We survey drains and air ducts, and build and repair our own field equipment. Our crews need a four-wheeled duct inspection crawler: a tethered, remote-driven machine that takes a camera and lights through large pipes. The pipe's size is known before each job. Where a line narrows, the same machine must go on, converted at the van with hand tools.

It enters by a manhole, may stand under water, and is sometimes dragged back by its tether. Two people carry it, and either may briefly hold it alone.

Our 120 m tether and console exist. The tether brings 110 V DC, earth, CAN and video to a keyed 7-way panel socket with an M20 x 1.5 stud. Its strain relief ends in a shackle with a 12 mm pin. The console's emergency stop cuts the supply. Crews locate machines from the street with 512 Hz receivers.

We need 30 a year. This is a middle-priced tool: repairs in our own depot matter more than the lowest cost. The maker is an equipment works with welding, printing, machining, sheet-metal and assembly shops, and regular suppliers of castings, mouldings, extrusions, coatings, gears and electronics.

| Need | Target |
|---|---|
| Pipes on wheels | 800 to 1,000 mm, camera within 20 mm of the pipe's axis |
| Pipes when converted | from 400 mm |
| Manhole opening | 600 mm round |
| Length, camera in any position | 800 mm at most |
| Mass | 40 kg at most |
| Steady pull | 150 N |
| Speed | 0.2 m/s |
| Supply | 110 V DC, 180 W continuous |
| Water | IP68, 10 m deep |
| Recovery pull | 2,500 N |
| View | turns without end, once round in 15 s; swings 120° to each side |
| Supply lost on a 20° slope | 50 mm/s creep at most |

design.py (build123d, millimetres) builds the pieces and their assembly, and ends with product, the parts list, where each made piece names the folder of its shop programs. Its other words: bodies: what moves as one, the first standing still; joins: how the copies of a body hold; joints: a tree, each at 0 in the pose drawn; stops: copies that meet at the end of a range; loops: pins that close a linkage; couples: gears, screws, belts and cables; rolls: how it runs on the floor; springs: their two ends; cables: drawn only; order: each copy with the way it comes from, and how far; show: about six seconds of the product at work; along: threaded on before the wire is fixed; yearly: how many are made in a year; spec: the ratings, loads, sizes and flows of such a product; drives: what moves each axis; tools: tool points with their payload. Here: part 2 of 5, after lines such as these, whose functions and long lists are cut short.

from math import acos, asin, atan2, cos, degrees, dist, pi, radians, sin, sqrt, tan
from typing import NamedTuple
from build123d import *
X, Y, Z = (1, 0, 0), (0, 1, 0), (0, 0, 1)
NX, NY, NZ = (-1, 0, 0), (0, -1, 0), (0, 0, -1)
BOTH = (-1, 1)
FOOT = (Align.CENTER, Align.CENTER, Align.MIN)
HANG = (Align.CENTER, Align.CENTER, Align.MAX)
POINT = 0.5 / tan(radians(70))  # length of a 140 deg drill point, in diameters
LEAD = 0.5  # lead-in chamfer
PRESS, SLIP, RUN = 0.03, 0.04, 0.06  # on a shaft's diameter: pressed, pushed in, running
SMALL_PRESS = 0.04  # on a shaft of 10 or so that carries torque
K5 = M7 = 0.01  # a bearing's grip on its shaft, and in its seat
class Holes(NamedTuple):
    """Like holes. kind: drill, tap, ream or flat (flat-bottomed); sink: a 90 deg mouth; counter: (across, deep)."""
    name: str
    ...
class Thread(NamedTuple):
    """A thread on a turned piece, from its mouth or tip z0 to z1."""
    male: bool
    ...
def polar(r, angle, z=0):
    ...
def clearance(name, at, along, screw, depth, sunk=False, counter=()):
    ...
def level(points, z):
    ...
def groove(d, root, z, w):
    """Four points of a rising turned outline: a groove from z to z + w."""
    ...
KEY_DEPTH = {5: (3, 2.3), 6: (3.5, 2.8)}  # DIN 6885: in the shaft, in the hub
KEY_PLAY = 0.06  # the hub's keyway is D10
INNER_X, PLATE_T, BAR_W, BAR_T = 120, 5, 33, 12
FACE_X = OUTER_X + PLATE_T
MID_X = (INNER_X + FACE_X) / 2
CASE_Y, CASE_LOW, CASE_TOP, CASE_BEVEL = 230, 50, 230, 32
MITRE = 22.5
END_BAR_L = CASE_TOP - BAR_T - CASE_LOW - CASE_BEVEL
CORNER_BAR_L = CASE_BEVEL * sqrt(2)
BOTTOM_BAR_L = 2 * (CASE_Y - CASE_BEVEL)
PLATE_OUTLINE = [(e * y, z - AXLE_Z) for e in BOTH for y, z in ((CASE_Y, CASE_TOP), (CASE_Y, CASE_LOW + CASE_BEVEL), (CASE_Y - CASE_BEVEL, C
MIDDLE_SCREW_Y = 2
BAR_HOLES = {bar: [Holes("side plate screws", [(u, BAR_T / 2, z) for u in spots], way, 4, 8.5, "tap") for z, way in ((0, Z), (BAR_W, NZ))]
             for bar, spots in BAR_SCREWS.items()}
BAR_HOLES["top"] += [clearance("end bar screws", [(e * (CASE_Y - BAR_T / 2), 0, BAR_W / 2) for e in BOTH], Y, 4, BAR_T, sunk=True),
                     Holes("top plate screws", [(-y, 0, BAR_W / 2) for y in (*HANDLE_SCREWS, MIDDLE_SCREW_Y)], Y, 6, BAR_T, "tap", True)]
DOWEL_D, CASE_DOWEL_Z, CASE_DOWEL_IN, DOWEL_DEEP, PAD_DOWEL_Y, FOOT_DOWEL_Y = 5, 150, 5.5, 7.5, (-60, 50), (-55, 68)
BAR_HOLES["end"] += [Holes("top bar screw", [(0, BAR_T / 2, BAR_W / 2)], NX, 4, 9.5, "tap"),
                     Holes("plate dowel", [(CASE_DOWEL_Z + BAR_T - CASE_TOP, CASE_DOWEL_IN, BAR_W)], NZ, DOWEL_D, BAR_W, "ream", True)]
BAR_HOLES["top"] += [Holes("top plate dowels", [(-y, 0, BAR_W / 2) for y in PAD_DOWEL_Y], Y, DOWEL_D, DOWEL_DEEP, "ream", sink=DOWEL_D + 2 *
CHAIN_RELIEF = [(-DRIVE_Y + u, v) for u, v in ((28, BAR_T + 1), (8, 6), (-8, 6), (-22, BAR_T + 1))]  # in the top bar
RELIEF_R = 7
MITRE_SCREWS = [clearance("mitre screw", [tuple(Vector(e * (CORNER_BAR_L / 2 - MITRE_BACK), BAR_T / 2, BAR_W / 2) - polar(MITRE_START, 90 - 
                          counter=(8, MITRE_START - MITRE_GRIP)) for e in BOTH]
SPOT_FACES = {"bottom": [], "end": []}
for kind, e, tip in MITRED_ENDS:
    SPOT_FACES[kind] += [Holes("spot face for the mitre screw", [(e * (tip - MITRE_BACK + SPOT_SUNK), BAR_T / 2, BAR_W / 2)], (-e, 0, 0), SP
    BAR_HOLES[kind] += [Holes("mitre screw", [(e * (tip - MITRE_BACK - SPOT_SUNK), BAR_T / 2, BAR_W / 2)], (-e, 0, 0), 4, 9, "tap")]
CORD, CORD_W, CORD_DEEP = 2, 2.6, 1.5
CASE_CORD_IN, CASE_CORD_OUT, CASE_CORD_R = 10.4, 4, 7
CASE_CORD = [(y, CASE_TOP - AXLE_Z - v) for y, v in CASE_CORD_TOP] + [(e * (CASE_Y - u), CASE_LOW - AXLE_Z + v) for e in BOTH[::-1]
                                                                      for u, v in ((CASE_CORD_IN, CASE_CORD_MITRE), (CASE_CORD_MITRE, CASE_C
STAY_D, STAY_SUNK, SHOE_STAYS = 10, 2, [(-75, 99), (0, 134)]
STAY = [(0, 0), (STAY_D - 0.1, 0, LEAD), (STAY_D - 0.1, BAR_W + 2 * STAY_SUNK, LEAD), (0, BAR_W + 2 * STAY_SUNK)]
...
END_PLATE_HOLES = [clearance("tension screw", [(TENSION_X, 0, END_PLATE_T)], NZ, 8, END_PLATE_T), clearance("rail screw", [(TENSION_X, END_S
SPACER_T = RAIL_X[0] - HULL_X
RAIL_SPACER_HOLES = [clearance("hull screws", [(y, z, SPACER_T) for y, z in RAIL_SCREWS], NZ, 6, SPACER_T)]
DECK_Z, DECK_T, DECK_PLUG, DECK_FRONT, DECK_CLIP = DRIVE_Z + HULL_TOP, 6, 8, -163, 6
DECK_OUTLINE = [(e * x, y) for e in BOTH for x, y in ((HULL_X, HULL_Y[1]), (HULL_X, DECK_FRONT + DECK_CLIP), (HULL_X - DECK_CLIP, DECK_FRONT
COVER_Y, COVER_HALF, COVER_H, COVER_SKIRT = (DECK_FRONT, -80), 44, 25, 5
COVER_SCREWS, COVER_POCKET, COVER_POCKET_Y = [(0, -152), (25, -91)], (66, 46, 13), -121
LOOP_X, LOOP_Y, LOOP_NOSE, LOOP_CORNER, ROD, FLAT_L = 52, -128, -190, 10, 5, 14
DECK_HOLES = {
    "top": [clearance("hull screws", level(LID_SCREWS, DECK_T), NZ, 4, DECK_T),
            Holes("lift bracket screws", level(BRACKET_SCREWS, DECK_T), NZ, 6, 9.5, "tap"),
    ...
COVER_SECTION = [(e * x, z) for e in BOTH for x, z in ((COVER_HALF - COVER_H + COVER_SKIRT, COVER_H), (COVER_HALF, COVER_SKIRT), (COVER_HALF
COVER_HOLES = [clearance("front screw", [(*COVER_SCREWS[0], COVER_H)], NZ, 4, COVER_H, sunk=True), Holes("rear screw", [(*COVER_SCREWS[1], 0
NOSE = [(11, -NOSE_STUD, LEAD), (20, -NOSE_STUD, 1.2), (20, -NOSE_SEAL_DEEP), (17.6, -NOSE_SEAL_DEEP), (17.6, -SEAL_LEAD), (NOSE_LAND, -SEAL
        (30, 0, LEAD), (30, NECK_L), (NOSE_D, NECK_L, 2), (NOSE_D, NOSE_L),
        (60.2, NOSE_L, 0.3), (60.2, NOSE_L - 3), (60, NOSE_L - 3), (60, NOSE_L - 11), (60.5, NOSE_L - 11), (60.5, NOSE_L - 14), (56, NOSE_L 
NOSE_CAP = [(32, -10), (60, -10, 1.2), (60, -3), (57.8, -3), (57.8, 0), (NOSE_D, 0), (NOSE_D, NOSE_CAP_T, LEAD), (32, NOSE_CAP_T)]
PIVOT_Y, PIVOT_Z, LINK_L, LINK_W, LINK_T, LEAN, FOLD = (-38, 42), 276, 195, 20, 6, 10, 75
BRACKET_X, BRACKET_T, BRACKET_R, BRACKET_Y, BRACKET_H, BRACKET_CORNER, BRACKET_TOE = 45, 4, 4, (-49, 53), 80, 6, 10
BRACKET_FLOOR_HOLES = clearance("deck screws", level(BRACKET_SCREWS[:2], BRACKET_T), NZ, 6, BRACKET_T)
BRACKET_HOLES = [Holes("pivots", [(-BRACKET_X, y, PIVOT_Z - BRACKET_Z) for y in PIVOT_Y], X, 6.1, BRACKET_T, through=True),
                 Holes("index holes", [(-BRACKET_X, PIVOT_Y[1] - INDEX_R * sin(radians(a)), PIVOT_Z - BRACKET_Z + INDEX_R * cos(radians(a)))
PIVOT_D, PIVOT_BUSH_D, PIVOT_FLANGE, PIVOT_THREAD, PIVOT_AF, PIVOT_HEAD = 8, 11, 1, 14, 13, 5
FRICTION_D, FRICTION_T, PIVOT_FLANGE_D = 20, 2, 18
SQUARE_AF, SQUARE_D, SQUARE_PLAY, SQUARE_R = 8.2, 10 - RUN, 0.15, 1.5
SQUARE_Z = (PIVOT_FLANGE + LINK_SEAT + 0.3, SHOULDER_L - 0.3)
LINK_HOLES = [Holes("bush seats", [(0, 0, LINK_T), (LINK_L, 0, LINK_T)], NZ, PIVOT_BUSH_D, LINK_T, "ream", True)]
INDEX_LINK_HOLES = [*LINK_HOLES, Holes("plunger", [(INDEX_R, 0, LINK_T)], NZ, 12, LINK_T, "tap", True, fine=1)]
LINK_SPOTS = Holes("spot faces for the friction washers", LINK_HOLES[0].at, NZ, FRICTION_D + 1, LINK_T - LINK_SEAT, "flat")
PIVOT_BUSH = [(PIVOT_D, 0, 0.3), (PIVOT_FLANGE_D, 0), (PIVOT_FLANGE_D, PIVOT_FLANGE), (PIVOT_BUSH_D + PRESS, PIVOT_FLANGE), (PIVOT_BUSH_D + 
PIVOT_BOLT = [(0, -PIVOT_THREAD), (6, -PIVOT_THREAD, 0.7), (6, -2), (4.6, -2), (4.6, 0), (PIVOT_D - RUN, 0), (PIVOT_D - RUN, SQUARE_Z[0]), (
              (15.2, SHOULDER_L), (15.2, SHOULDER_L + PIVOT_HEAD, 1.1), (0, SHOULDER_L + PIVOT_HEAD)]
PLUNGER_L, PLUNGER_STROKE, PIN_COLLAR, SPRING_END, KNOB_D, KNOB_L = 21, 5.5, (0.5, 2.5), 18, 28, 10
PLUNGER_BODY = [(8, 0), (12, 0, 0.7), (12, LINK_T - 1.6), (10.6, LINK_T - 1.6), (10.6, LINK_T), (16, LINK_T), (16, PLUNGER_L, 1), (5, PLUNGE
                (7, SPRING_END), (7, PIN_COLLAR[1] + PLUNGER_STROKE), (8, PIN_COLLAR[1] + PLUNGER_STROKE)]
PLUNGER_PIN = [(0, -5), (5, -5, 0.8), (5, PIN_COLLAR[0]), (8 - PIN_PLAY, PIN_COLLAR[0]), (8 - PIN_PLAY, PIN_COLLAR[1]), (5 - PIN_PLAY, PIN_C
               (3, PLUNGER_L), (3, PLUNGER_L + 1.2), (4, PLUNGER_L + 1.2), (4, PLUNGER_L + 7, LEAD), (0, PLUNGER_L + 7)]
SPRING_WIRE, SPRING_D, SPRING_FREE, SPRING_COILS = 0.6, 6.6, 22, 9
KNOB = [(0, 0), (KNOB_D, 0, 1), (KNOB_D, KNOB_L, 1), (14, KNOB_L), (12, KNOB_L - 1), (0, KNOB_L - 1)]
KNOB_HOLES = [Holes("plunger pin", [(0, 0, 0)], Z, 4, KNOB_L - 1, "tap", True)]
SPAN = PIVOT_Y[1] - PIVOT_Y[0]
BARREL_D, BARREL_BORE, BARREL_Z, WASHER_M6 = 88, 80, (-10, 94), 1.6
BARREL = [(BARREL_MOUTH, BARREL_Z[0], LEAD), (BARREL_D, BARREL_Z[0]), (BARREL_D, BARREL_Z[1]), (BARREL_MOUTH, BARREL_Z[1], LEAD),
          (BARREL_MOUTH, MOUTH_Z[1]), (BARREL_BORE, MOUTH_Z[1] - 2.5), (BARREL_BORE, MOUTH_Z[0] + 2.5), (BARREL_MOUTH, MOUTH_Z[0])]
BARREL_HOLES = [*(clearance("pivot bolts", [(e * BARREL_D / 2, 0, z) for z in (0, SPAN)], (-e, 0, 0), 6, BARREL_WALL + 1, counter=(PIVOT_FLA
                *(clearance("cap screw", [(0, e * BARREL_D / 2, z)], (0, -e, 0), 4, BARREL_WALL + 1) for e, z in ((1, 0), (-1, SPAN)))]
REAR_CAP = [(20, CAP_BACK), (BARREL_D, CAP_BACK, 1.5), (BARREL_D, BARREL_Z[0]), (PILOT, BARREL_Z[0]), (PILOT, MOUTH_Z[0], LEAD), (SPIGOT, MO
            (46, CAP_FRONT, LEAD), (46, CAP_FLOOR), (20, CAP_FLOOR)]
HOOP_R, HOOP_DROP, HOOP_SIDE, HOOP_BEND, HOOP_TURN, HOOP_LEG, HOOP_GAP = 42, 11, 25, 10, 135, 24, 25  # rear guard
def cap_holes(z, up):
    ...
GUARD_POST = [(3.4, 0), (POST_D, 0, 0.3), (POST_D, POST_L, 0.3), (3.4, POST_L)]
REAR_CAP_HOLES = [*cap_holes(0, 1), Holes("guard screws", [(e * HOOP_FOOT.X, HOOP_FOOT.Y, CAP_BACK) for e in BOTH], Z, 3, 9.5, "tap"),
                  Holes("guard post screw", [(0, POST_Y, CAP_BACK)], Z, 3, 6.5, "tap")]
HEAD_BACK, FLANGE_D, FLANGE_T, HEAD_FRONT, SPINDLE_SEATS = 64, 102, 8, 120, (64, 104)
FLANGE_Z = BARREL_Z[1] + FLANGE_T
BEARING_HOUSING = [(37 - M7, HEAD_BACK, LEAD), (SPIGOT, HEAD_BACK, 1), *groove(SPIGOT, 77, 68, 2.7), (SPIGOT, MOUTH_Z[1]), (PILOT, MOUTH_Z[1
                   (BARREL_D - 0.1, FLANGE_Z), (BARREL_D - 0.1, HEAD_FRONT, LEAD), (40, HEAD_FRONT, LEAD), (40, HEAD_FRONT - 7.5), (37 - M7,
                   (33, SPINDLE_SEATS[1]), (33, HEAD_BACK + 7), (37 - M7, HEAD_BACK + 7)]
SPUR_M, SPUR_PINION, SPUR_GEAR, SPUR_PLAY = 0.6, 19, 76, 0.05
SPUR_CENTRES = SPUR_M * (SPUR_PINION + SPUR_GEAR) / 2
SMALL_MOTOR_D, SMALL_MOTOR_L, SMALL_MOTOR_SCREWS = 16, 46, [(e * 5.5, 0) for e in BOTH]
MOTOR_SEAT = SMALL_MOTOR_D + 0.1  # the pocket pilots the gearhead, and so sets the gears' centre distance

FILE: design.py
MOTOR_PLATE_T, MOTOR_LEAD, LEAD_WAY, MOTOR_PLATE_SCREWS = 2, (-8.5, 33.3), 4.5, [(e * 15, SPUR_CENTRES - 1) for e in BOTH]
MOTOR_PLATE = [(e * x, y) for e in BOTH for x, y in ((9, 20), (19.5, 23), (19.5, 31), (10, 37))[::e]]
MOTOR_PLATE_HOLES = [Holes("motor shaft", [(0, SPUR_CENTRES, 0)], Z, 5, MOTOR_PLATE_T, through=True),
                     clearance("motor screws", [(x, SPUR_CENTRES, 0) for x, _ in SMALL_MOTOR_SCREWS], Z, 2, MOTOR_PLATE_T, sunk=True),
                     clearance("housing screws", level(MOTOR_PLATE_SCREWS, 0), Z, 3, MOTOR_PLATE_T)]
CAMERA_BOARD_D, CAMERA_BOARD_GAP, CAMERA_BOARD_SCREWS = 76, 25, [polar(32, a) for a in (30, 150, 270)]
CAMERA_PLUGS = {"cable": (0, -21), "slip ring": (0, 21), "motor": (-12, 28.5)}
SLIP_RING_SCREWS, SLIP_FLANGE, SLIP_RING_L, SLIP_ROTOR_D = [polar(9.5, a) for a in (90, 210, 330)], 2.4, 26, 8
RING_BOLT_R, CAGE_GAP, LAMP_BAR_T = 47.5, 10, 4
CAGE_SCREWS = [polar(RING_BOLT_R, 90 * k) for k in range(4)]
LAMP_BAR_SCREWS = [polar(RING_BOLT_R, 270 + a) for a in (-40, -18, 18, 40)]
BEARING_HOUSING_HOLES = [*cap_holes(SPAN, -1), Holes("lead way", level([MOTOR_LEAD], HEAD_BACK), Z, LEAD_WAY, SMALL_MOTOR_L),
                         Holes("motor pocket", [(0, SPUR_CENTRES, HEAD_BACK)], Z, MOTOR_SEAT, SMALL_MOTOR_L + 1, "flat", sink=MOTOR_SEAT + 2),
                         Holes("motor plate and board screws", level(MOTOR_PLATE_SCREWS + CAMERA_BOARD_SCREWS, HEAD_BACK), Z, 3, 9.5, "tap"),
                         Holes("lamp bar screws", level(LAMP_BAR_SCREWS, FLANGE_Z), NZ, 3, FLANGE_T, "tap", True),
                         clearance("cage screws", level(CAGE_SCREWS, FLANGE_Z), NZ, 3, FLANGE_T)]
GEAR_L, GEAR_TEETH_Z, NUT_L = 15, (7, 12), 5
GEAR_Z = HEAD_BACK - GEAR_L
# The locknut clamps the sleeve, both inner rings and a spacer between them against the spindle's shoulder, so that its force never passes the balls.
# The spacer is faced to the measured length of the housing's land, and up to 0.03 more; its collar centres it there until the spindle goes in
SPACER_L = SPINDLE_SEATS[1] - SPINDLE_SEATS[0] - 7
BEARING_SPACER = [(25.2, 0, LEAD), (28.5, 0), (28.5, 1), (32.4, 1, 0.3), (32.4, 12, 0.3), (28.5, 12), (28.5, SPACER_L), (25.2, SPACER_L, LEAD)]
# Both faces are greased (friction 0.14): 280 N at radii of 17 and 16.7 slip at 1.3 N m. The screws set this against a torque gauge, from 170 to 420 N
CLUTCH_SEAT, CLUTCH_D, WAVE_SPRING = 29, 38, (29.5, 37, 2.1)  # the spring is 3.5 high when free
NUT_D, CLUTCH_RING_Z, CLUTCH_RING_T, CLUTCH_SCREWS = 40, 0.5, 2, [polar(17, 90 + 120 * k) for k in range(3)]
CLUTCH_RING = [(CLUTCH_SEAT + 0.1, 0), (NUT_D, 0), (NUT_D, CLUTCH_RING_T), (CLUTCH_SEAT + 0.1, CLUTCH_RING_T)]
CLUTCH_RING_HOLES = [Holes("set screw seats", CLUTCH_SCREWS, Z, 3.2, 0.5, "flat")]
GEAR_BACK = CLUTCH_RING_Z + CLUTCH_RING_T + WAVE_SPRING[2]
CLUTCH_SLEEVE = [(25, 0, 0.3), (CLUTCH_SEAT - RUN, 0, 0.3), (CLUTCH_SEAT - RUN, GEAR_TEETH_Z[1]), (CLUTCH_D, GEAR_TEETH_Z[1]), (CLUTCH_D, GEAR_L - 1), (28.5, GEAR_L - 1), (28.5, GEAR_L), (25, GEAR_L, LEAD)]
SPINDLE_GEAR = [(CLUTCH_SEAT, GEAR_BACK, 0.3), (CLUTCH_D, GEAR_BACK, 0.3), (CLUTCH_D, GEAR_TEETH_Z[0]), (SPUR_M * (SPUR_GEAR + 2), GEAR_TEETH_Z[0]), (SPUR_M * (SPUR_GEAR + 2), GEAR_TEETH_Z[1]),
                (CLUTCH_SEAT, GEAR_TEETH_Z[1], LEAD)]
PINION_L, PINION_HUB = 11, 5
PINION = [(3, 0), (9, 0, 0.3), (9, PINION_HUB), (SPUR_M * (SPUR_PINION + 2), PINION_HUB), (SPUR_M * (SPUR_PINION + 2), PINION_L), (3, PINION_L, 0.3)]
PINION_HOLES = [Holes("set screw", [(4.5, 0, 2.8)], NX, 2, 3.6, "tap", True)]
SPINDLE_BACK, SPINDLE_FLANGE = GEAR_Z - NUT_L - 1, (125, 129)
LOCKNUT = [(24, 0), (NUT_D, 0, LEAD), (NUT_D, NUT_L, 0.3), (24, NUT_L)]
LOCKNUT_THREADS = [Thread(False, 24, 1, NUT_L, 0)]
INDEX_MAGNET_R = 15.5
LOCKNUT_HOLES = [Holes("pin spanner", [polar(INDEX_MAGNET_R, 180 * k) for k in range(2)], Z, 2.5, 3), Holes("index magnet", [polar(INDEX_MAGNET_R, 135)], Z, 3, 2, "flat"),
                 Holes("clutch screws", CLUTCH_SCREWS, Z, 3, NUT_L, "tap", True)]
# A rubber sleeve in the spindle's bore turns the slip ring's rotor, whose leads are potted in it and end in a keyed plug. The head's harness is threaded from the pod
# outward as the head is built, and ends in a socket that passes bearings, clutch and locknut. It lies coiled in the bore with 50 to spare, so that the board can be
# drawn back until plug and socket stand clear of the spindle
SPINDLE_BORE, SLEEVE_L, SLEEVE_SECTION = 17.2, 20, (7.5, 17.5)
HEAD_PLUG_Z, HEAD_PLUG_L, HEAD_PLUG_NOSE, HEAD_SOCKET_L = 57, 10, (6, 4), 11
SPINDLE = [(SPINDLE_BORE, SPINDLE_BACK, LEAD), (24, SPINDLE_BACK, 0.7), (24, GEAR_Z - 1), (22.6, GEAR_Z - 1), (22.6, GEAR_Z + 1), (25 - SLIP, GEAR_Z + 1), (25 - SLIP, HEAD_BACK - 2), (25 + K5, HEAD_BACK),
           (25 + K5, SPINDLE_SEATS[1] + 7), (28, SPINDLE_SEATS[1] + 7, LEAD), (28, SPINDLE_FLANGE[0]), (52, SPINDLE_FLANGE[0], LEAD), (52, SPINDLE_FLANGE[1]), (34 - SLIP, SPINDLE_FLANGE[1]),
           *groove(34 - SLIP, 31.5, SPINDLE_FLANGE[1] + 2, 2.1), (34 - SLIP, SPINDLE_FLANGE[1] + 6, LEAD), (SPINDLE_BORE, SPINDLE_FLANGE[1] + 6, LEAD)]
SPINDLE_THREADS = [Thread(True, 24, 1, SPINDLE_BACK, GEAR_Z - 1)]
SPINDLE_SCREWS = [polar(22, 45 + 90 * k) for k in range(4)]
SPINDLE_HOLES = [clearance("fork screws", level(SPINDLE_SCREWS, SPINDLE_FLANGE[1]), NZ, 3, SPINDLE_FLANGE[1] - SPINDLE_FLANGE[0])]
# Head: the origin is where the two axes cross; Z is forward, Y the pan axis
PAN_Z, ROLL, PAN_SWING = 213, 32, 135
HEAD_R, CHEEK_IN, CHEEK_OUT, SLOT_FLOOR, COVER_BACK, FORK_TIP = 43, 24.5, 32, -47, -70, 36
FORK_BACK, WIPER_L, WIPER_SEAT, WIPER_PRESS = HEAD_FRONT + 1 - PAN_Z, 10, 76, 0.1
RECESS = SPINDLE_FLANGE[1] - PAN_Z
FORK_REAR = [(0, RECESS + 13), (34, RECESS + 13), (34, RECESS, 1), (52.4, RECESS), (52.4, FORK_BACK, LEAD), (WIPER_SEAT + WIPER_PRESS, FORK_BACK, LEAD), (WIPER_SEAT + WIPER_PRESS, FORK_BACK + WIPER_L), (2 * HEAD_R, FORK_BACK + WIPER_L), (2 * HEAD_R, 0)]
WIPER = [(WIPER_SEAT, 0), (2 * HEAD_R, 0, LEAD), (2 * HEAD_R, WIPER_L), (WIPER_SEAT, WIPER_L, LEAD)]
PAN_MOTOR_Z, BELT_PITCH, PAN_TEETH, PULLEY_Y, BELT_W = -58.4, 2.5, (16, 32), (33, 38), 4  # T2.5 belt, 177.5 long
CHEEK_SCREWS = [(e * 21, z) for e in BOTH for z in (-57, -6)]
STOP_R, STOP_PIN, LUG_W, LUG_R, WIRE_X = 12.5, 3, 4, 14, 12.5
STOP_ANGLE = PAN_SWING + degrees(asin((LUG_W + STOP_PIN) / 2 / STOP_R))
CHEEK_T = CHEEK_OUT - CHEEK_IN
PAN_SEAT, PAN_RELIEF, PAN_FLOAT = 5, (16, 0.3), 0.1  # each seat's floor bears on the outer ring only, and the pod has end play
FORK_HOLES = {
    **{side: [Holes("trunnion way", [(0, e * CHEEK_OUT, 0)], (0, -e, 0), 10.5, CHEEK_T, through=True, counter=(12.5, 6.9)),
              Holes("bearing seat", [(0, e * CHEEK_OUT, 0)], (0, -e, 0), 19 - M7, PAN_SEAT, "ream", sink=19.6),
              Holes("relief for the inner ring", [(0, e * CHEEK_OUT, 0)], (0, -e, 0), PAN_RELIEF[0], PAN_SEAT + PAN_RELIEF[1], "flat"),
              Holes("cover screws", [(x, e * CHEEK_OUT, z) for x, z in CHEEK_SCREWS], (0, -e, 0), 2.5, 5, "tap")] for side, e in (("drive", 1), ("cable", -1))},
    "back": [Holes("spindle screws", level(SPINDLE_SCREWS, RECESS), Z, 3, 7, "tap"), Holes("wire way", [(WIRE_X, 0, RECESS + 13)], Z, 6, 11)]}
FORK_HOLES["drive"] += [Holes("motor shaft", [(0, CHEEK_OUT, PAN_MOTOR_Z)], NY, 5, 2, through=True),
                        clearance("motor screws", [(x, CHEEK_OUT, PAN_MOTOR_Z) for x, _ in SMALL_MOTOR_SCREWS], NY, 2, 2, sunk=True)]
FORK_HOLES["cable"] += [Holes("wire way", [(WIRE_X, -CHEEK_OUT, PAN_MOTOR_Z - 1.6)], Y, 6, CHEEK_OUT + 3.5),
                        Holes("motor pocket", [(0, -CHEEK_OUT, PAN_MOTOR_Z)], Y, SMALL_MOTOR_D + 0.5, 2 * CHEEK_OUT - 2, "flat"),
                        Holes("stop pins", [(e * STOP_R * sin(radians(STOP_ANGLE)), -CHEEK_OUT, STOP_R * cos(radians(STOP_ANGLE))) for e in BOTH], Y, STOP_PIN, 5, "ream")]
# Cheek cover: X across, Y forward, Z along the pan axis
GASKET_T, GASKET_GAP, BAY_HALF, BAY_TOP, BAY_BACK, BAY_R = 0.5, 0.4, 15.5, 38.5, COVER_BACK + 2.5, 4.5
CHANNEL_HALF, CHANNEL_BACK, CHANNEL_TOP = 6, -34, 41.2  # room for the harness to bend into the trunnion
COVER_LOW = CHEEK_OUT + GASKET_GAP
CHEEK_COVER_HOLES = [clearance("cheek screws", [(x, z, HEAD_R) for x, z in CHEEK_SCREWS], NZ, 2.5, HEAD_R - COVER_LOW, counter=(5, 8.6))]
POD_HALF, POD_NOSE, FACET, FACET_ANGLE, POD_BACK, POD_LID_T = 24, 42, 27, 40, -24, 3
POD_SIDE = (FACET / 2 + FACET * cos(radians(FACET_ANGLE)), POD_NOSE - FACET * sin(radians(FACET_ANGLE)))
POD_OUTLINE = [(e * x, z) for e in BOTH for x, z in ((FACET / 2, POD_NOSE), POD_SIDE, (POD_SIDE[0], 0), (POD_HALF, POD_BACK))[::-e]]
POD_WAIST_R, POD_ROOM, POD_ROOM_R, POD_ROOM_Z = 25, (36, 35), 5.5, 20
FACETS = [Plane(((FACET / 2 + POD_SIDE[0]) / 2 * e, 0, (POD_NOSE + POD_SIDE[1]) / 2), x_dir=Y, z_dir=(e * sin(radians(FACET_ANGLE)), 0, cos(radians(FACET_ANGLE)))) for e in BOTH]
LENS_FACE = Plane((0, 0, POD_NOSE), x_dir=Y, z_dir=Z)
LENS_WINDOW, LED_WINDOW, WINDOW_T, WINDOW_R, FRAME_W = (37, 24), (42, 24), 2, 4.5, 2.5
LED_POCKET, LED_POCKET_DEEP, LED_POCKET_R, POD_BOARD = (34, 16), 6, 2.5, (32, 14)
POD_SCREWS, MODULE_SCREWS = [(e * 20.5, f * 20.5) for e in BOTH for f in BOTH], [(e * 9, 0) for e in BOTH]
TRUNNION_D, TRUNNION_SEAT = 10, 9
POD_HOLES = {"back": [Holes("lid screws", level(POD_SCREWS, POD_BACK), Z, 2.5, 6, "tap")],
             "front": [Holes("lens", [(0, 0, POD_NOSE)], NZ, 17, POD_NOSE - POD_ROOM_Z, through=True)],
             "trunnions": [Holes("trunnions", [(0, POD_HALF, 0)], NY, TRUNNION_SEAT, 2 * POD_HALF, "ream", True)],
             "facets": [Holes("lamp leads", [tuple(f.from_local_coords((0, 0, -LED_POCKET_DEEP)))], tuple(-f.z_dir), 5, 14, through=True) for f in FACETS]}
POD_LID_HOLES = [clearance("pod and module screws", level(POD_SCREWS + MODULE_SCREWS, 0), Z, 2.5, POD_LID_T)]
TRUNNION_SHANK = [(TRUNNION_SEAT + SMALL_PRESS, POD_ROOM[1] / 2, LEAD), (TRUNNION_SEAT + SMALL_PRESS, POD_HALF), (TRUNNION_D + K5, POD_HALF, 0.2)]
TRUNNION = [(5.5, POD_ROOM[1] / 2, LEAD), *TRUNNION_SHANK, (TRUNNION_D + K5, CHEEK_OUT + PAN_FLOAT), (12.6, CHEEK_OUT + PAN_FLOAT), (12.6, PULLEY_Y[0]),
            (TRUNNION_D + SMALL_PRESS, PULLEY_Y[0]), (TRUNNION_D + SMALL_PRESS, PULLEY_Y[0] + 3, 0.3), (5.5, PULLEY_Y[0] + 3, 1)]
# Slip clutch: two nested disc springs press the pod's pulley between a bronze washer and a bronze plate, which two flats on the trunnion turn.
# Both faces are greased (friction 0.14): 210 N at a radius of 6.8 slip at 0.4 N m. The screw stops short of the trunnion's end: it sets this against a torque gauge, and is locked there.
# Its thread also takes a puller; with this trunnion out, the other is pushed out through the pod
PULLEY_SEAT, PULLEY_WEB, PAN_CLUTCH_D, PAN_CLUTCH_T, PAN_ADJUST = 8, 1.5, 18, 1, 0.4
PAN_SPRING = (8.2, 16, 0.8, 1.1)  # bore, diameter, thickness and height of the two; they are 1.3 high when free
PULLEY_FLOOR = PULLEY_Y[0] + PAN_CLUTCH_T + PULLEY_WEB
CLUTCH_FLATS, CLUTCH_END = PULLEY_FLOOR - 0.2, PULLEY_FLOOR + PAN_CLUTCH_T + PAN_SPRING[3] - PAN_ADJUST
DRIVE_TRUNNION = [(0, POD_ROOM[1] / 2), *TRUNNION_SHANK, (TRUNNION_D + K5, CHEEK_OUT), (12.6, CHEEK_OUT), (12.6, CHEEK_OUT + 0.2), (PAN_CLUTCH_D, CHEEK_OUT + 0.2), (PAN_CLUTCH_D, PULLEY_Y[0]),
                  (PULLEY_SEAT - RUN, PULLEY_Y[0]), (PULLEY_SEAT - RUN, CLUTCH_END, 0.2), (0, CLUTCH_END)]
DRIVE_TRUNNION_HOLES = [Holes("clutch screw", [(0, 0, CLUTCH_END)], NZ, 5, 9.5, "tap")]
# The collar is pressed on in a jig, with its lug in line with the lens. Its magnet meets a Hall switch when the pod looks ahead
STOP_T, STOP_COLLAR_D, HOME_SENSOR, HOME_R = 3, 19, (4, 3, 1.5), 11
STOP_HOLES = [Holes("trunnion", [(0, 0, STOP_T)], NZ, TRUNNION_D, STOP_T, "ream", True), Holes("home magnet", [(-(TRUNNION_D + STOP_COLLAR_D) / 4, 0, STOP_T)], NZ, 3, STOP_T, through=True)]
CAGE_R, CAGE_RING_D, CAGE_RING_T, CAGE_HOOP_Z, CAGE_CURL, CAGE_AHEAD = 56, 115, 8, 182, 52, 3  # the pod's corners pass the bars with 3 to spare, and their tips with 5
CAGE_RING = [(BARREL_D, 0, LEAD), (CAGE_RING_D, 0, 1), (CAGE_RING_D, CAGE_RING_T, LEAD), (BARREL_D, CAGE_RING_T, LEAD)]
CAGE_RING_HOLES = [Holes("flange screws", level(CAGE_SCREWS, CAGE_RING_T), NZ, 3, CAGE_RING_T, "tap", True)]
CAGE_BAR_L = PAN_Z + CAGE_AHEAD - FLANGE_Z - CAGE_GAP - CAGE_RING_T

# ---------------------------------------------------------------- floodlights: z runs forward from the back
LAMP_X, LAMP_DROP, LAMP_D, LAMP_L, LAMP_THREAD = 102, 37, 80, 87, 74
LAMP_BAR_Y, LAMP_BAR_W, LAMP_BAR_END, LAMP_SCREW_X, LAMP_GLAND_Y = -44, 26, 126, 14, 20
LAMP_CAP_T, LAMP_CAP_L, BEZEL_T, BEZEL_L, GLASS_T, GLASS_D, LAMP_WEB = 4, 13, 3, 9, 4, 72, (58, 64)
GLASS_Z, GLASS_SEAL = LAMP_L - BEZEL_L - GLASS_T, 1.5  # a step in the shell centres the glass on its O-ring
LAMP_SHELL = [(LAMP_THREAD + 0.2, LAMP_CAP_T, 0.3), (LAMP_D - 1, LAMP_CAP_T), (LAMP_D - 1, LAMP_L - BEZEL_T), (LAMP_THREAD, LAMP_L - BEZEL_T), (LAMP_THREAD, GLASS_Z + 3.5), (LAMP_THREAD + 0.3, GLASS_Z + 3.5), (LAMP_THREAD + 0.3, GLASS_Z + 1.5),
              (GLASS_D + 0.3, GLASS_Z + 1.5, 0.35), (GLASS_D + 0.3, GLASS_Z - 0.3), (71, GLASS_Z - 0.3), (71, GLASS_Z - GLASS_SEAL), (66, GLASS_Z - GLASS_SEAL), (66, LAMP_WEB[1]), (0, LAMP_WEB[1]), (0, LAMP_WEB[0]), (70, LAMP_WEB[0]), (70, LAMP_CAP_L + 4),
              (LAMP_THREAD + 0.3, LAMP_CAP_L + 4), (LAMP_THREAD + 0.3, LAMP_CAP_L + 1), (LAMP_THREAD, LAMP_CAP_L + 1), (LAMP_THREAD, LAMP_CAP_T + 2.5), (LAMP_THREAD + 0.2, LAMP_CAP_T + 2.5)]
LAMP_SHELL_THREADS = [Thread(False, LAMP_THREAD, 1, LAMP_CAP_T + 2.5, LAMP_CAP_L + 1), Thread(False, LAMP_THREAD, 1, LAMP_L - BEZEL_T, GLASS_Z + 3.5)]
LAMP_LEAD_Y = 18.5
LAMP_SHELL_HOLES = [Holes("reflector screw", [(0, 0, LAMP_WEB[1])], NZ, 3, LAMP_WEB[1] - LAMP_WEB[0], "tap", True), Holes("lead", [(0, LAMP_LEAD_Y, LAMP_WEB[1])], NZ, 8, LAMP_WEB[1] - LAMP_WEB[0], through=True)]
LAMP_CAP = [(0, 0), (LAMP_D, 0, 1), (LAMP_D, LAMP_CAP_T), (71.8, LAMP_CAP_T), (71.8, LAMP_CAP_T + 2.2), (LAMP_THREAD, LAMP_CAP_T + 2.2), (LAMP_THREAD, LAMP_CAP_L, 0.7), (0, LAMP_CAP_L)]
LAMP_CAP_THREADS = [Thread(True, LAMP_THREAD, 1, LAMP_CAP_L, LAMP_CAP_T + 2.2)]
LAMP_CAP_HOLES = [Holes("bar screws", [(e * LAMP_SCREW_X, LAMP_BAR_Y + LAMP_DROP, 0) for e in BOTH], Z, 5, 9.2, "tap"), Holes("gland", [(0, LAMP_GLAND_Y, 0)], Z, 12, LAMP_CAP_L, "tap", True, fine=1.5)]
BEZEL = [(68, 0), (LAMP_THREAD, 0, 0.7), (LAMP_THREAD, BEZEL_L - BEZEL_T - 1.8), (72.4, BEZEL_L - BEZEL_T - 1.8), (72.4, BEZEL_L - BEZEL_T), (LAMP_D, BEZEL_L - BEZEL_T), (LAMP_D, BEZEL_L, 1), (72, BEZEL_L), (68, BEZEL_L - BEZEL_T)]
BEZEL_THREADS = [Thread(True, LAMP_THREAD, 1, 0, BEZEL_L - BEZEL_T - 1.8)]
LAMP_BOARD_D, REFLECTOR_L, REFLECTOR_LIFT, CUP_THROAT, CUP_MOUTH = 64, 7.8, 1.5, 5.5, 12
LEDS = [polar(12.8, 60 * k) for k in range(6)] + [polar(25.4, 15 + 30 * k) for k in range(12)]
REFLECTOR = [(3.4, 0), (7, 0), (7, REFLECTOR_LIFT), (65.8, REFLECTOR_LIFT), (65.8, REFLECTOR_L), (6.5, REFLECTOR_L), (6.5, REFLECTOR_L - 3.2), (3.4, REFLECTOR_L - 3.2)]
REFLECTOR_HOLES = [Holes("LED cups", level(LEDS, REFLECTOR_L), NZ, CUP_THROAT, REFLECTOR_L - REFLECTOR_LIFT, through=True, sink=CUP_MOUTH)]
LAMP_BAR_HOLES = [clearance("flange screws", level(LAMP_BAR_SCREWS, 0), Z, 3, LAMP_BAR_T),
                  clearance("lamp screws", [(e * LAMP_X + f * LAMP_SCREW_X, LAMP_BAR_Y, 0) for e in BOTH for f in BOTH], Z, 5, LAMP_BAR_T)]


# ================================================================ features
def corners(profile):
    """A turned outline of (diameter, z, chamfer) as (radius, z) points, with its chamfers cut."""
    points, out = [(p[0] / 2, p[1]) for p in profile], []
    for k, (p, given) in enumerate(zip(points, profile)):
        if len(given) == 2:
            out.append(p)
            continue
        for q in (points[k - 1], points[(k + 1) % len(points)]):
            out.append(tuple(a + (b - a) * given[2] / dist(p, q) for a, b in zip(p, q)))
    return out


def flat(points, plane=Plane.XY, r=0):
    """A sketch of a polygon, with corners of radius r."""
    area = sum(a[0] * b[1] - a[1] * b[0] for a, b in zip(points, [*points[1:], points[0]]))
    with BuildSketch(plane) as sketch:
        Polygon(*(points if area > 0 else points[::-1]), align=None)
        if r:
            fillet(sketch.vertices(), r)
    return sketch.sketch


def rounded(size, r, plane=Plane.XY):
    with BuildSketch(plane) as sketch:
        RectangleRounded(*size, r)
    return sketch.sketch


def annulus(bore, d, plane=Plane.XY):
    with BuildSketch(plane) as sketch:
        Circle(d / 2)
        Circle(bore / 2, mode=Mode.SUBTRACT)
    return sketch.sketch


def turn(profile, mode=Mode.ADD):
    """Revolves a turned outline about Z."""
    revolve(flat(corners(profile), Plane.XZ), Axis.Z, mode=mode)


def drill(groups):
    """Cuts holes. Threads stand at their major diameter, over the tap drill's deeper hole."""
    for h in groups:
        d, depth, mouth = h.d, h.depth, max(h.sink, h.counter[0] if h.counter else h.d)
        side = [(0, 0), (mouth, 0)]
        if h.sink:
            side += [(d, (h.sink - d) / 2)]
        if h.counter:
            side += [(mouth, h.counter[1]), (d, h.counter[1])]
        side += [(d, depth)]
        if h.kind == "tap" and not h.through:
            d, depth = h.core, h.core_depth
            side += [(d, h.depth), (d, depth)]
        pointed = not h.through and (h.kind in ("drill", "tap") or h.kind == "ream" and d < 12)
        tool = Solid.revolve(flat(corners([*side, (0, depth + POINT * d * pointed)]), Plane.XZ).face(), 360, Axis.Z)
        with Locations(*(Plane(p, z_dir=h.along) for p in h.at)):
            add(tool, mode=Mode.SUBTRACT)


def keyseat(*seats):
    for seat in seats:
        with BuildSketch(Plane((seat.shaft / 2 - KEY_DEPTH[seat.w][0], 0, seat.z), x_dir=Z, z_dir=X)) as slot:
            SlotOverall(seat.length, seat.w)
        extrude(slot.sketch, seat.w, mode=Mode.SUBTRACT)


def keyway(bore, w, end, start=0):
    with Locations((0, 0, start)):
        Box(bore / 2 + KEY_DEPTH[w][1], w + KEY_PLAY, end - start, align=(Align.MIN, Align.CENTER, Align.MIN), mode=Mode.SUBTRACT)


def tang(root, way, across):
    """Mills two flats on a shaft's end, from root along way, square to the X or Y given."""
    with Locations(*(Vector(across) * e * (TANG_W + SHAFT_D) / 2 + (0, 0, root + way * SHAFT_D / 2) for e in BOTH)):
        Box(SHAFT_D, SHAFT_D, SHAFT_D, mode=Mode.SUBTRACT)


def tooth_flank(m, teeth, play):
    """Radius and half angle along an involute flank of 20 deg, from root to tip."""
    r, involute = m * teeth / 2, lambda a: tan(a) - a
    base, root = r * cos(radians(20)), r - 1.25 * m
    start = max(base, root)
    radii = [root] * (base > root) + [start + (r + m - start) * k / 4 for k in range(5)]
    return [(q, (pi * m / 2 - play) / 2 / r + involute(radians(20)) - involute(acos(min(base / q, 1)))) for q in radii]


def spur_teeth(teeth, z0, z1):
    """Cuts the gaps of a spur gear; a tooth stands on +X."""
    flank, half = tooth_flank(SPUR_M, teeth, SPUR_PLAY), 180 / teeth
    sides = [[polar(r, half + e * (half - degrees(a)))[:2] for r, a in flank] for e in BOTH]
    with BuildSketch(Plane.XY.offset(z0)) as gap:
        with BuildLine():
            for side in sides:
                if len(side) > 5:
                    Line(*side[:2])
                Spline(*side[-5:])
            Line(sides[0][0], sides[1][0])
            Polyline(sides[0][-1], polar(flank[-1][0] + SPUR_M, half)[:2], sides[1][-1])
        make_face()
    cutter = extrude(gap.sketch, z1 - z0, dir=Z, mode=Mode.PRIVATE)
    with PolarLocations(0, teeth):
        add(cutter, mode=Mode.SUBTRACT)


def rod(path, plane):
    with BuildSketch(plane) as section:
        Circle(ROD / 2)
    sweep(section.sketch, path)


def flat_end(tip, way, face, screw):
    """A rod's end hammered flat to one side and pierced for a screw: way runs back along the rod, face away from its seat."""
    end = Plane(tip, x_dir=face, z_dir=way)
    thick, wide, blend = 0.4 * ROD, 1.96 * ROD, 1.2 * ROD
    with Locations(end):
        Box(3 * ROD, 3 * ROD, FLAT_L + blend, align=FOOT, mode=Mode.SUBTRACT)
    seat = end.shift_origin(end.from_local_coords(((thick - ROD) / 2, 0, 0)))
    blade = rounded((thick, wide), 0.49 * thick, seat)
    extrude(blade, FLAT_L)
    with BuildSketch(end.offset(FLAT_L + blend)) as stock:
        Circle(ROD / 2)
    loft([rounded((thick, wide), 0.49 * thick, seat.offset(FLAT_L)), stock.sketch], ruled=True)
    drill([clearance("screw", [tuple(end.from_local_coords((0, 0, FLAT_L / 2)))], tuple(-end.x_dir), screw, ROD)])


# ================================================================ carriage
def case_cord_line():
    return flat(CASE_CORD, r=CASE_CORD_R)


def case_cord_groove():
    line = case_cord_line()
    with BuildSketch() as ring:
        offset(line, CORD_W / 2)
        add(offset(line, -CORD_W / 2, mode=Mode.PRIVATE), mode=Mode.SUBTRACT)
    return ring.sketch


def seal_face_recess():
    return annulus(SEAL_FACE[0] - 0.4, SEAL_FACE[1] + 0.2, Plane(BUSH_SEAT.at[0]))


def side_plate(holes, hand, inner=False):
    with BuildPart() as plate:
        extrude(flat(PLATE_OUTLINE), PLATE_T)
        extrude(case_cord_groove(), CORD_DEEP, dir=Z, mode=Mode.SUBTRACT)
        if inner:
            extrude(seal_face_recess(), -SEAL_FACE_T, mode=Mode.SUBTRACT)
        drill([*holes, STAY_SEATS])
        if hand < 0:
            mirror(about=Plane.YZ, mode=Mode.REPLACE)
    return plate.part


def make_inner_plate_left():
    return side_plate(INNER_PLATE_HOLES, -1, inner=True)


def make_inner_plate_right():
    return side_plate(INNER_PLATE_HOLES, 1, inner=True)


def make_outer_plate_left():
    return side_plate(OUTER_PLATE_HOLES, 1)


def make_outer_plate_right():
    return side_plate(OUTER_PLATE_HOLES, -1)


def bar(x0, x1, mitres):
    """A length of flat bar, mitred toward its inside."""
    cut = [BAR_T * tan(radians(m)) for m in mitres]
    extrude(flat([(x0, 0), (x1, 0), (x1 - cut[1], BAR_T), (x0 + cut[0], BAR_T)]), BAR_W)


def chain_relief():
    with BuildSketch() as relief:
        add(flat(CHAIN_RELIEF))
        fillet(relief.vertices().group_by(Axis.Y)[0], RELIEF_R)
    return relief.sketch


def make_top_bar():
    with BuildPart() as top:
        bar(-CASE_Y, CASE_Y, (0, 0))
        extrude(chain_relief(), BAR_W, mode=Mode.SUBTRACT)
        drill(BAR_HOLES["top"])
    return top.part

def bottom_bar(hand):
    with BuildPart() as bottom:
        bar(-BOTTOM_BAR_L / 2, BOTTOM_BAR_L / 2, (MITRE, MITRE))
        drill([*SPOT_FACES["bottom"], *BAR_HOLES["bottom"], TENSION_HOLES[hand]])
    return bottom.part


def make_bottom_bar_left():
    return bottom_bar(1)


def make_bottom_bar_right():
    return bottom_bar(-1)


def make_end_bar():
    with BuildPart() as end:
        bar(-END_BAR_L, 0, (MITRE, 0))
        drill([*SPOT_FACES["end"], *BAR_HOLES["end"]])
    return end.part


def make_corner_bar():
    with BuildPart() as corner:
        bar(-CORNER_BAR_L / 2, CORNER_BAR_L / 2, (MITRE, MITRE))
        drill([*BAR_HOLES["corner"], *MITRE_SCREWS])
    return corner.part


def turned(profile, holes=(), keys=()):
    """A turned piece with its holes and keyseats."""
    with BuildPart() as piece:
        turn(profile)
        drill(holes)
        keyseat(*keys)
    return piece.part


def make_axle():
    return turned(AXLE, AXLE_HOLES, AXLE_KEYS)


def make_input_shaft():
    with BuildPart() as shaft:
        turn(INPUT_SHAFT)
        keyseat(INPUT_KEY)
        tang(INPUT_TANG, -1, Y)
    return shaft.part


def make_coupling_disc():
    with BuildPart() as coupling:
        turn(DISC)
        Box(TANG_W + TANG_PLAY, 2 * DISC_D, DISC_SLOT, align=FOOT, mode=Mode.SUBTRACT)
        with Locations((0, 0, DISC_L)):
            Box(2 * DISC_D, TANG_W + TANG_PLAY, DISC_SLOT, align=HANG, mode=Mode.SUBTRACT)
    return coupling.part


def hexagon_bolt(profile, af):
    """Turned from hexagon bar."""
    with BuildPart() as bolt:
        turn(profile)
        hexagon(af, profile[0][1], profile[-1][1], Mode.INTERSECT)
    return bolt.part


def make_tension_screw():
    return hexagon_bolt(TENSION_SCREW, TENSION_AF)


def make_bearing_cup():
    return turned(CUP)


def make_shaft_bush():
    return turned(BUSH)


def make_seal_carrier():
    return turned(CARRIER, CARRIER_HOLES)


def shoe_outline():
    """The shoe from the side, as y and z."""
    with BuildSketch() as outline:
        with BuildLine():
            top = CenterArc(SHOE_CENTRE, SHOE_R, SHOE_ARC[0], SHOE_ARC[1] - SHOE_ARC[0])
            Polyline(top @ 1, *SHOE_UNDER, top @ 0)
        make_face()
        fillet(outline.vertices(), SHOE_CORNER)
        with Locations(*((y, z + SHOE_SLACKEN - SHOE_R / 2) for y, z in SHOE_STAYS)):
            SlotCenterToCenter(SHOE_R, SHOE_SLOT, rotation=90, mode=Mode.SUBTRACT)
    return outline.sketch


def shoe_flank():
    """Beside the rib the shoe stands back from the chain's plates."""
    outline = shoe_outline()
    with BuildSketch() as flank:
        add(outline)
        with Locations(SHOE_CENTRE):
            Circle(SHOE_R - SHOE_RIB[1], mode=Mode.INTERSECT)
    return flank.sketch


def make_tension_shoe():
    with BuildPart() as shoe:
        extrude(shoe_flank(), SHOE_T / 2, both=True)
        extrude(shoe_outline(), SHOE_RIB[0] / 2, both=True)
        drill(SHOE_HOLES)
    return shoe.part


def make_stay():
    return turned(STAY)


def make_seal_face():
    return sheet_piece(annulus(*SEAL_FACE), SEAL_FACE_T)


def make_hub_washer():
    return turned(HUB_WASHER)


def tooth_gaps(teeth):
    """A sprocket's roller seats and flanks; a gap lies on +X."""
    pitch_r, tip_r = PITCH_R[teeth], TIP_R[teeth]
    touch = (pitch_r - SEAT_R * sin(radians(FLANK)), SEAT_R * cos(radians(FLANK)))
    mouth = (tip_r + 0.2, touch[1] + (tip_r + 0.2 - touch[0]) * tan(radians(FLANK)))
    with BuildSketch() as gap:
        with BuildLine():
            Polyline(touch, mouth, (mouth[0], -mouth[1]), (touch[0], -touch[1]))
            ThreePointArc((touch[0], -touch[1]), (pitch_r - SEAT_R, 0), touch)
        make_face()
    return Sketch([Rot(0, 0, 360 * k / teeth) * gap.sketch.face() for k in range(teeth)])


def sprocket(profile, teeth, length, holes=()):
    with BuildPart() as wheel:
        turn(profile)
        extrude(tooth_gaps(teeth), length, dir=Z, mode=Mode.SUBTRACT)
        drill(holes)
        keyway(SHAFT_D, 5, length)
    return wheel.part


def make_sprocket():
    return sprocket(SPROCKET, DRIVER, SPROCKET_L)


def make_axle_sprocket():
    return sprocket(AXLE_SPROCKET, DRIVEN, AXLE_SPROCKET_L, AXLE_SPROCKET_HOLES)


def make_hub():
    with BuildPart() as hub:
        turn(HUB)
        keyway(WHEEL_SEAT, 6, HUB_L)
    return hub.part


def top_plate_pads():
    """Foot and pads under the top plate."""
    with BuildSketch() as pads:
        for (x0, x1), (y0, y1) in (((TOP_EDGE_X, FOOT_X), TOP_Y), *(((INNER_X + PLATE_T, FACE_X), span) for span in PAD_Y)):
            with Locations(((x0 + x1) / 2 - MID_X, (y0 + y1) / 2)):
                Rectangle(x1 - x0, y1 - y0)
        with Locations((0, MIDDLE_SCREW_Y)):
            Circle(MIDDLE_PAD_D / 2)
    return pads.sketch


def dowel_slots(spots, angle=0):
    with BuildSketch(Plane.XY.offset(spots[0][2])) as slots:
        with Locations(*level(spots, 0)):
            SlotOverall(*DOWEL_SLOT, rotation=angle)
    return slots.sketch


def top_plate(hand):
    with BuildPart() as plate:
        with Locations((TOP_EDGE_X - MID_X, TOP_Y[0], PAD_H)):
            Box(FACE_X - TOP_EDGE_X, TOP_Y[1] - TOP_Y[0], TOP_T, align=Align.MIN)
        extrude(top_plate_pads(), PAD_H)
        extrude(dowel_slots(TOP_SLOT_SPOTS, 90), DOWEL_DEEP, mode=Mode.SUBTRACT)
        chamfer(plate.edges(Select.LAST).group_by(Axis.Z)[0], LEAD)
        drill([*TOP_HOLES, TOP_DOWELS])
        if hand < 0:
            mirror(about=Plane.YZ, mode=Mode.REPLACE)
    return plate.part


def make_top_plate_left():
    return top_plate(1)


def make_top_plate_right():
    return top_plate(-1)


# ================================================================ tractor
def room(grow=0.0):
    """The hull's inside in plan, grown all round."""
    return rounded((2 * (ROOM_X + grow), ROOM_Y[1] - ROOM_Y[0] + 2 * grow), ROOM_R + grow, Plane((0, sum(ROOM_Y) / 2, 0)))


def cord_groove():
    with BuildSketch() as ring:
        add(room(CORD_OUT + CORD_W / 2))
        add(room(CORD_OUT - CORD_W / 2), mode=Mode.SUBTRACT)
    return ring.sketch


def floor_pocket():
    return rounded(FLOOR_POCKET[:2], ROOM_R, Plane((0, FLOOR_POCKET_Y, FLOOR)))


def make_hull():
    with BuildPart() as hull:
        with Locations((-HULL_X, HULL_Y[0], HULL_LOW)):
            Box(2 * HULL_X, HULL_Y[1] - HULL_Y[0], HULL_TOP - HULL_LOW, align=Align.MIN)
        extrude(Pos(Z=FLOOR) * room(), HULL_TOP - FLOOR, mode=Mode.SUBTRACT)
        extrude(floor_pocket(), -FLOOR_POCKET[2], mode=Mode.SUBTRACT)
        extrude(Pos(Z=HULL_TOP) * cord_groove(), -CORD_DEEP, mode=Mode.SUBTRACT)
        for holes in HULL_HOLES.values():
            drill(holes)
        with Locations(Plane(HULL_HOLES["front"][0].at[0], z_dir=Y)):
            Cone(NOSE_MOUTH_R, NOSE_SEAL_D / 2, SEAL_LEAD, align=FOOT, mode=Mode.SUBTRACT)
    return hull.part


def make_deck():
    with BuildPart() as deck:
        extrude(flat(DECK_OUTLINE), DECK_T)
        extrude(room(-0.2), -DECK_PLUG)
        chamfer(deck.edges().group_by(Axis.Z)[0], LEAD)
        for holes in DECK_HOLES.values():
            drill(holes)
    return deck.part


def make_motor_bulkhead():
    with BuildPart() as bulkhead:
        with Locations((-BULKHEAD_HALF, 0, FLOOR)):
            Box(2 * BULKHEAD_HALF, BULKHEAD_T, BULKHEAD_TOP - FLOOR, align=Align.MIN)
        extrude(dowel_slots(BULKHEAD_SLOT_SPOTS), DOWEL_DEEP, mode=Mode.SUBTRACT)
        chamfer(bulkhead.edges(Select.LAST).group_by(Axis.Z)[0], LEAD)
        drill(BULKHEAD_HOLES)
    return bulkhead.part


def make_pinion_spacer():
    return turned(PINION_SPACER)


def make_pinion_shim():
    return sheet_piece(annulus(*PINION_SHIM), SHIM_T)


def make_cartridge_shim():
    return sheet_piece(annulus(*CARTRIDGE_SHIM), SHIM_T, CARTRIDGE_SHIM_HOLES)


def make_gear_cover():
    front, wide, long, high = BULKHEAD_Y + BULKHEAD_T + GUARD_GAP, 2 * HULL_X, HULL_Y[1] - HULL_Y[0], HULL_TOP - HULL_LOW
    with BuildPart() as cover:
        extrude(Pos(Z=FLOOR) * room(-GUARD_GAP), GUARD_TOP - FLOOR)
        split(bisect_by=Plane((0, front, 0), z_dir=Y))
        with Locations((0, WELL_Y, FLOOR), (0, front, BULKHEAD_TOP)):  # the well, and the leads' way out of it
            Box(2 * WELL_X, long, high, align=(Align.CENTER, Align.MIN, Align.MIN), mode=Mode.SUBTRACT)
        with Locations((0, WELL_Y - GUARD_WALL, BULKHEAD_TOP - GUARD_WALL)):  # room for the pinions
            Box(wide, long, high, align=(Align.CENTER, Align.MAX, Align.MAX), mode=Mode.SUBTRACT)
        with Locations(*((e * (WELL_X + GUARD_WALL + wide / 2), front + GUARD_WALL, GUARD_TOP - GUARD_WALL) for e in BOTH)):  # and for the wheels
            Box(wide, long, high, align=(Align.CENTER, Align.MIN, Align.MAX), mode=Mode.SUBTRACT)
        with Locations(*((e * (WELL_X - GUARD_FOOT[0] / 2), y, FLOOR) for e, (_, y) in zip(BOTH, GUARD_SCREWS))):
            Box(*GUARD_FOOT, align=FOOT)
        drill(GUARD_HOLES)
    return cover.part


def make_cartridge():
    return turned(CARTRIDGE, CARTRIDGE_HOLES)


def make_cross_shaft():
    with BuildPart() as shaft:
        turn(CROSS_SHAFT)
        drill(CROSS_HOLES)
        keyseat(CROSS_KEY)
        tang(COUPLING_X, 1, X)
    return shaft.part


def eye_outline():
    return Pos(0, EYE_Y[1]) * tongue(EYE_W / 2, EYE_Y[0] - EYE_Y[1], 3)


def make_towing_eye():
    return sheet_piece(eye_outline(), EYE_T, EYE_HOLES)


def v_ring_groove():
    return annulus(V_RING_SEAT, V_RING_ROOM, Plane.XY.offset(V_RING_Z))


def make_track_wheel():
    with BuildPart() as wheel:
        turn(TRACK_WHEEL)
        extrude(v_ring_groove(), V_RING_FITTED, mode=Mode.SUBTRACT)
        keyway(SHAFT_D, 5, TRACK_HUB_L, -COLLAR_L)
        drill(TRACK_WHEEL_HOLES)
    return wheel.part


def make_idler():
    return turned(IDLER)


def make_idler_stub():
    return turned(IDLER_STUB, STUB_HOLES)


def rail_pockets():
    with BuildSketch(Plane.YZ.offset(RAIL_X[1])) as slot:
        with Locations((RAIL_Y[0], 0)):
            SlotCenterPoint((0, 0), (SLOT_END - RAIL_Y[0], 0), SLOT_W)
        with Locations(*((y, 0) for y in RAIL_POCKETS)):
            RectangleRounded(*RAIL_POCKET, 6.5)
    return slot.sketch


def rail(hand):
    with BuildPart() as piece:
        extrude(flat(RAIL_SECTION, Plane.XZ.offset(-RAIL_Y[0])), RAIL_Y[1] - RAIL_Y[0], dir=Y)
        extrude(rail_pockets(), -SLOT_DEEP, mode=Mode.SUBTRACT)
        for holes in RAIL_HOLES.values():
            drill(holes)
        if hand < 0:
            mirror(about=Plane.YZ, mode=Mode.REPLACE)
    return piece.part


def make_rail_left():
    return rail(1)


def make_rail_right():
    return rail(-1)


def rail_spacer_outline():
    with BuildSketch() as outline:
        with Locations((SPACER_Y[0], RAIL_LOW)):
            Rectangle(SPACER_Y[1] - SPACER_Y[0], RAIL_TOP - RAIL_LOW, align=Align.MIN)
        with Locations((RAIL_POCKETS[1], 0)):
            RectangleRounded(*RAIL_POCKET, 6.5, mode=Mode.SUBTRACT)
    return outline.sketch


def sheet_piece(outline, thickness, holes=()):
    """A flat piece: its outline, then its holes."""
    with BuildPart() as piece:
        extrude(outline, thickness)
        drill(holes)
    return piece.part


def make_rail_spacer():
    return sheet_piece(rail_spacer_outline(), SPACER_T, RAIL_SPACER_HOLES)


def make_end_plate():
    return sheet_piece(flat(RAIL_SECTION, r=1), END_PLATE_T, END_PLATE_HOLES)


def make_wear_strip():
    with BuildPart() as strip:
        with Locations((0, STRIP_Y[0], -STRIP_H / 2)):
            Box(STRIP_W, STRIP_Y[1] - STRIP_Y[0], STRIP_H, align=Align.MIN)
        drill(STRIP_HOLES)
    return strip.part


def make_nose():
    return turned(NOSE)


def make_nose_cap():
    return turned(NOSE_CAP)


def resistor_pocket():
    return rounded(COVER_POCKET[:2], 5.5, Plane((0, COVER_POCKET_Y, 0)))


def make_sloping_cover():
    with BuildPart() as cover:
        extrude(flat(COVER_SECTION, Plane.XZ.offset(-COVER_Y[0])), COVER_Y[1] - COVER_Y[0], dir=Y)
        extrude(resistor_pocket(), COVER_POCKET[2], mode=Mode.SUBTRACT)
        drill(COVER_HOLES)
    return cover.part


LOOP_TURN, LOOP_SHOULDER = 58, 10  # the corner's angle, and the straight between corner and bow
LOOP_BOW = (LOOP_X - LOOP_CORNER * (1 - cos(radians(LOOP_TURN))) - LOOP_SHOULDER * sin(radians(LOOP_TURN))) / cos(radians(LOOP_TURN))
LOOP_LEG = LOOP_Y - LOOP_NOSE - LOOP_CORNER * sin(radians(LOOP_TURN)) - LOOP_SHOULDER * cos(radians(LOOP_TURN)) - LOOP_BOW * (1 - sin(radians(LOOP_TURN)))


def make_front_loop():
    with BuildPart() as loop:
        with BuildLine() as path:
            leg = Line((-LOOP_X, 0), (-LOOP_X, -LOOP_LEG))
            corner = JernArc(leg @ 1, leg % 1, LOOP_CORNER, LOOP_TURN)
            shoulder = Line(corner @ 1, corner @ 1 + LOOP_SHOULDER * (corner % 1))
            mirror(about=Plane.YZ)
            JernArc(shoulder @ 1, shoulder % 1, LOOP_BOW, 180 - 2 * LOOP_TURN)
        rod(path.line, Plane((-LOOP_X, 0, 0), z_dir=NY))
        for e in BOTH:
            flat_end((e * LOOP_X, 0, 0), NY, Z, 4)
    return loop.part


# ================================================================ lift
def lift_bracket(holes, hand):
    with BuildPart() as bracket:
        with BuildSketch(Plane.XZ.offset(-BRACKET_Y[0])) as section:
            for inset, mode in ((0, Mode.ADD), (BRACKET_T, Mode.SUBTRACT)):
                with Locations((inset - BRACKET_X, inset)):
                    Rectangle(BRACKET_X - BRACKET_TOE, BRACKET_H, align=Align.MIN, mode=mode)
            for inset, r in ((0, BRACKET_R + BRACKET_T), (BRACKET_T, BRACKET_R)):
                fillet(section.vertices().sort_by_distance((inset - BRACKET_X, inset))[0], r)
        extrude(amount=BRACKET_Y[1] - BRACKET_Y[0], dir=Y)
        fillet(bracket.edges().filter_by(Axis.X).group_by(Axis.Z)[-1] + bracket.edges().filter_by(Axis.Z).group_by(Axis.X)[-1], BRACKET_CORNER)
        drill([BRACKET_FLOOR_HOLES, *holes])
        if hand < 0:
            mirror(about=Plane.YZ, mode=Mode.REPLACE)
    return bracket.part


def make_lift_bracket_right():
    return lift_bracket(BRACKET_HOLES, 1)


def make_lift_bracket_left():
    return lift_bracket(BRACKET_HOLES[:1], -1)


def link_outline():
    with BuildSketch() as outline:
        with Locations((LINK_L / 2, 0)):
            SlotCenterToCenter(LINK_L, LINK_W)
    return outline.sketch


def make_link():
    return sheet_piece(link_outline(), LINK_T, [*LINK_HOLES, LINK_SPOTS])


def make_index_link():
    return sheet_piece(link_outline(), LINK_T, [*INDEX_LINK_HOLES, LINK_SPOTS])


def make_pivot_bush():
    return turned(PIVOT_BUSH)


def make_pivot_bolt():
    with BuildPart() as bolt:
        add(hexagon_bolt(PIVOT_BOLT, PIVOT_AF))
        with Locations((0, 0, SQUARE_Z[0])), PolarLocations(SQUARE_AF / 2, 4):
            Box(SQUARE_D, SQUARE_D, SQUARE_Z[1] - SQUARE_Z[0], align=(Align.MIN, Align.CENTER, Align.MIN), mode=Mode.SUBTRACT)
    return bolt.part


def friction_washer_outline():
    with BuildSketch() as outline:
        Circle(FRICTION_D / 2)
        RectangleRounded(SQUARE_AF + SQUARE_PLAY, SQUARE_AF + SQUARE_PLAY, SQUARE_R, mode=Mode.SUBTRACT)
    return outline.sketch


def make_friction_washer():
    return sheet_piece(friction_washer_outline(), FRICTION_T)


def make_plunger_body():
    return turned(PLUNGER_BODY)


def make_plunger_pin():
    return turned(PLUNGER_PIN)


def make_plunger_spring():
    return tube(SPRING_D - 2 * SPRING_WIRE, SPRING_D, SPRING_END - PIN_COLLAR[1])


def make_knob():
    return turned(KNOB, KNOB_HOLES)

# ================================================================ camera
def make_barrel():
    return turned(BARREL, BARREL_HOLES)


def make_rear_cap():
    return turned(REAR_CAP, REAR_CAP_HOLES)


def make_rear_guard():
    with BuildPart() as guard:
        with BuildLine() as path:
            side = Line((HOOP_R, 0), (HOOP_R, -HOOP_SIDE))
            heel = JernArc(side @ 1, side % 1, HOOP_BEND, -HOOP_TURN)
            leg = Line(heel @ 1, heel @ 1 + HOOP_LEG * (heel % 1))
            mirror(about=Plane.YZ)
            CenterArc((0, 0), HOOP_R, 0, 180)
        rod(path.line, Plane(leg @ 1, z_dir=leg % 1))
        for e in BOTH:
            flat_end((e * (leg @ 1).X, (leg @ 1).Y, 0), (-e * (leg % 1).X, -(leg % 1).Y, 0), NZ, 3)
    return guard.part


def make_guard_post():
    return turned(GUARD_POST)


def make_locknut():
    return turned(LOCKNUT, LOCKNUT_HOLES)


def make_bearing_housing():
    return turned(BEARING_HOUSING, BEARING_HOUSING_HOLES)


def make_spindle():
    return turned(SPINDLE, SPINDLE_HOLES)


def make_clutch_sleeve():
    return turned(CLUTCH_SLEEVE)


def make_bearing_spacer():
    return turned(BEARING_SPACER)


def make_clutch_ring():
    return turned(CLUTCH_RING, CLUTCH_RING_HOLES)


def make_spindle_gear():
    with BuildPart() as gear:
        turn(SPINDLE_GEAR)
        spur_teeth(SPUR_GEAR, *GEAR_TEETH_Z)
    return gear.part


def make_pinion():
    with BuildPart() as pinion:
        turn(PINION)
        spur_teeth(SPUR_PINION, PINION_HUB, PINION_L)
        drill(PINION_HOLES)
    return pinion.part


def motor_plate_outline():
    """The motor's leads lie in an open notch, so that their plug needn't pass a hole."""
    with BuildSketch() as outline:
        add(flat(MOTOR_PLATE, r=2))
        with Locations((MOTOR_LEAD[0], MOTOR_LEAD[1] + LEAD_WAY)):
            SlotCenterToCenter(2 * LEAD_WAY, LEAD_WAY, rotation=90, mode=Mode.SUBTRACT)
    return outline.sketch
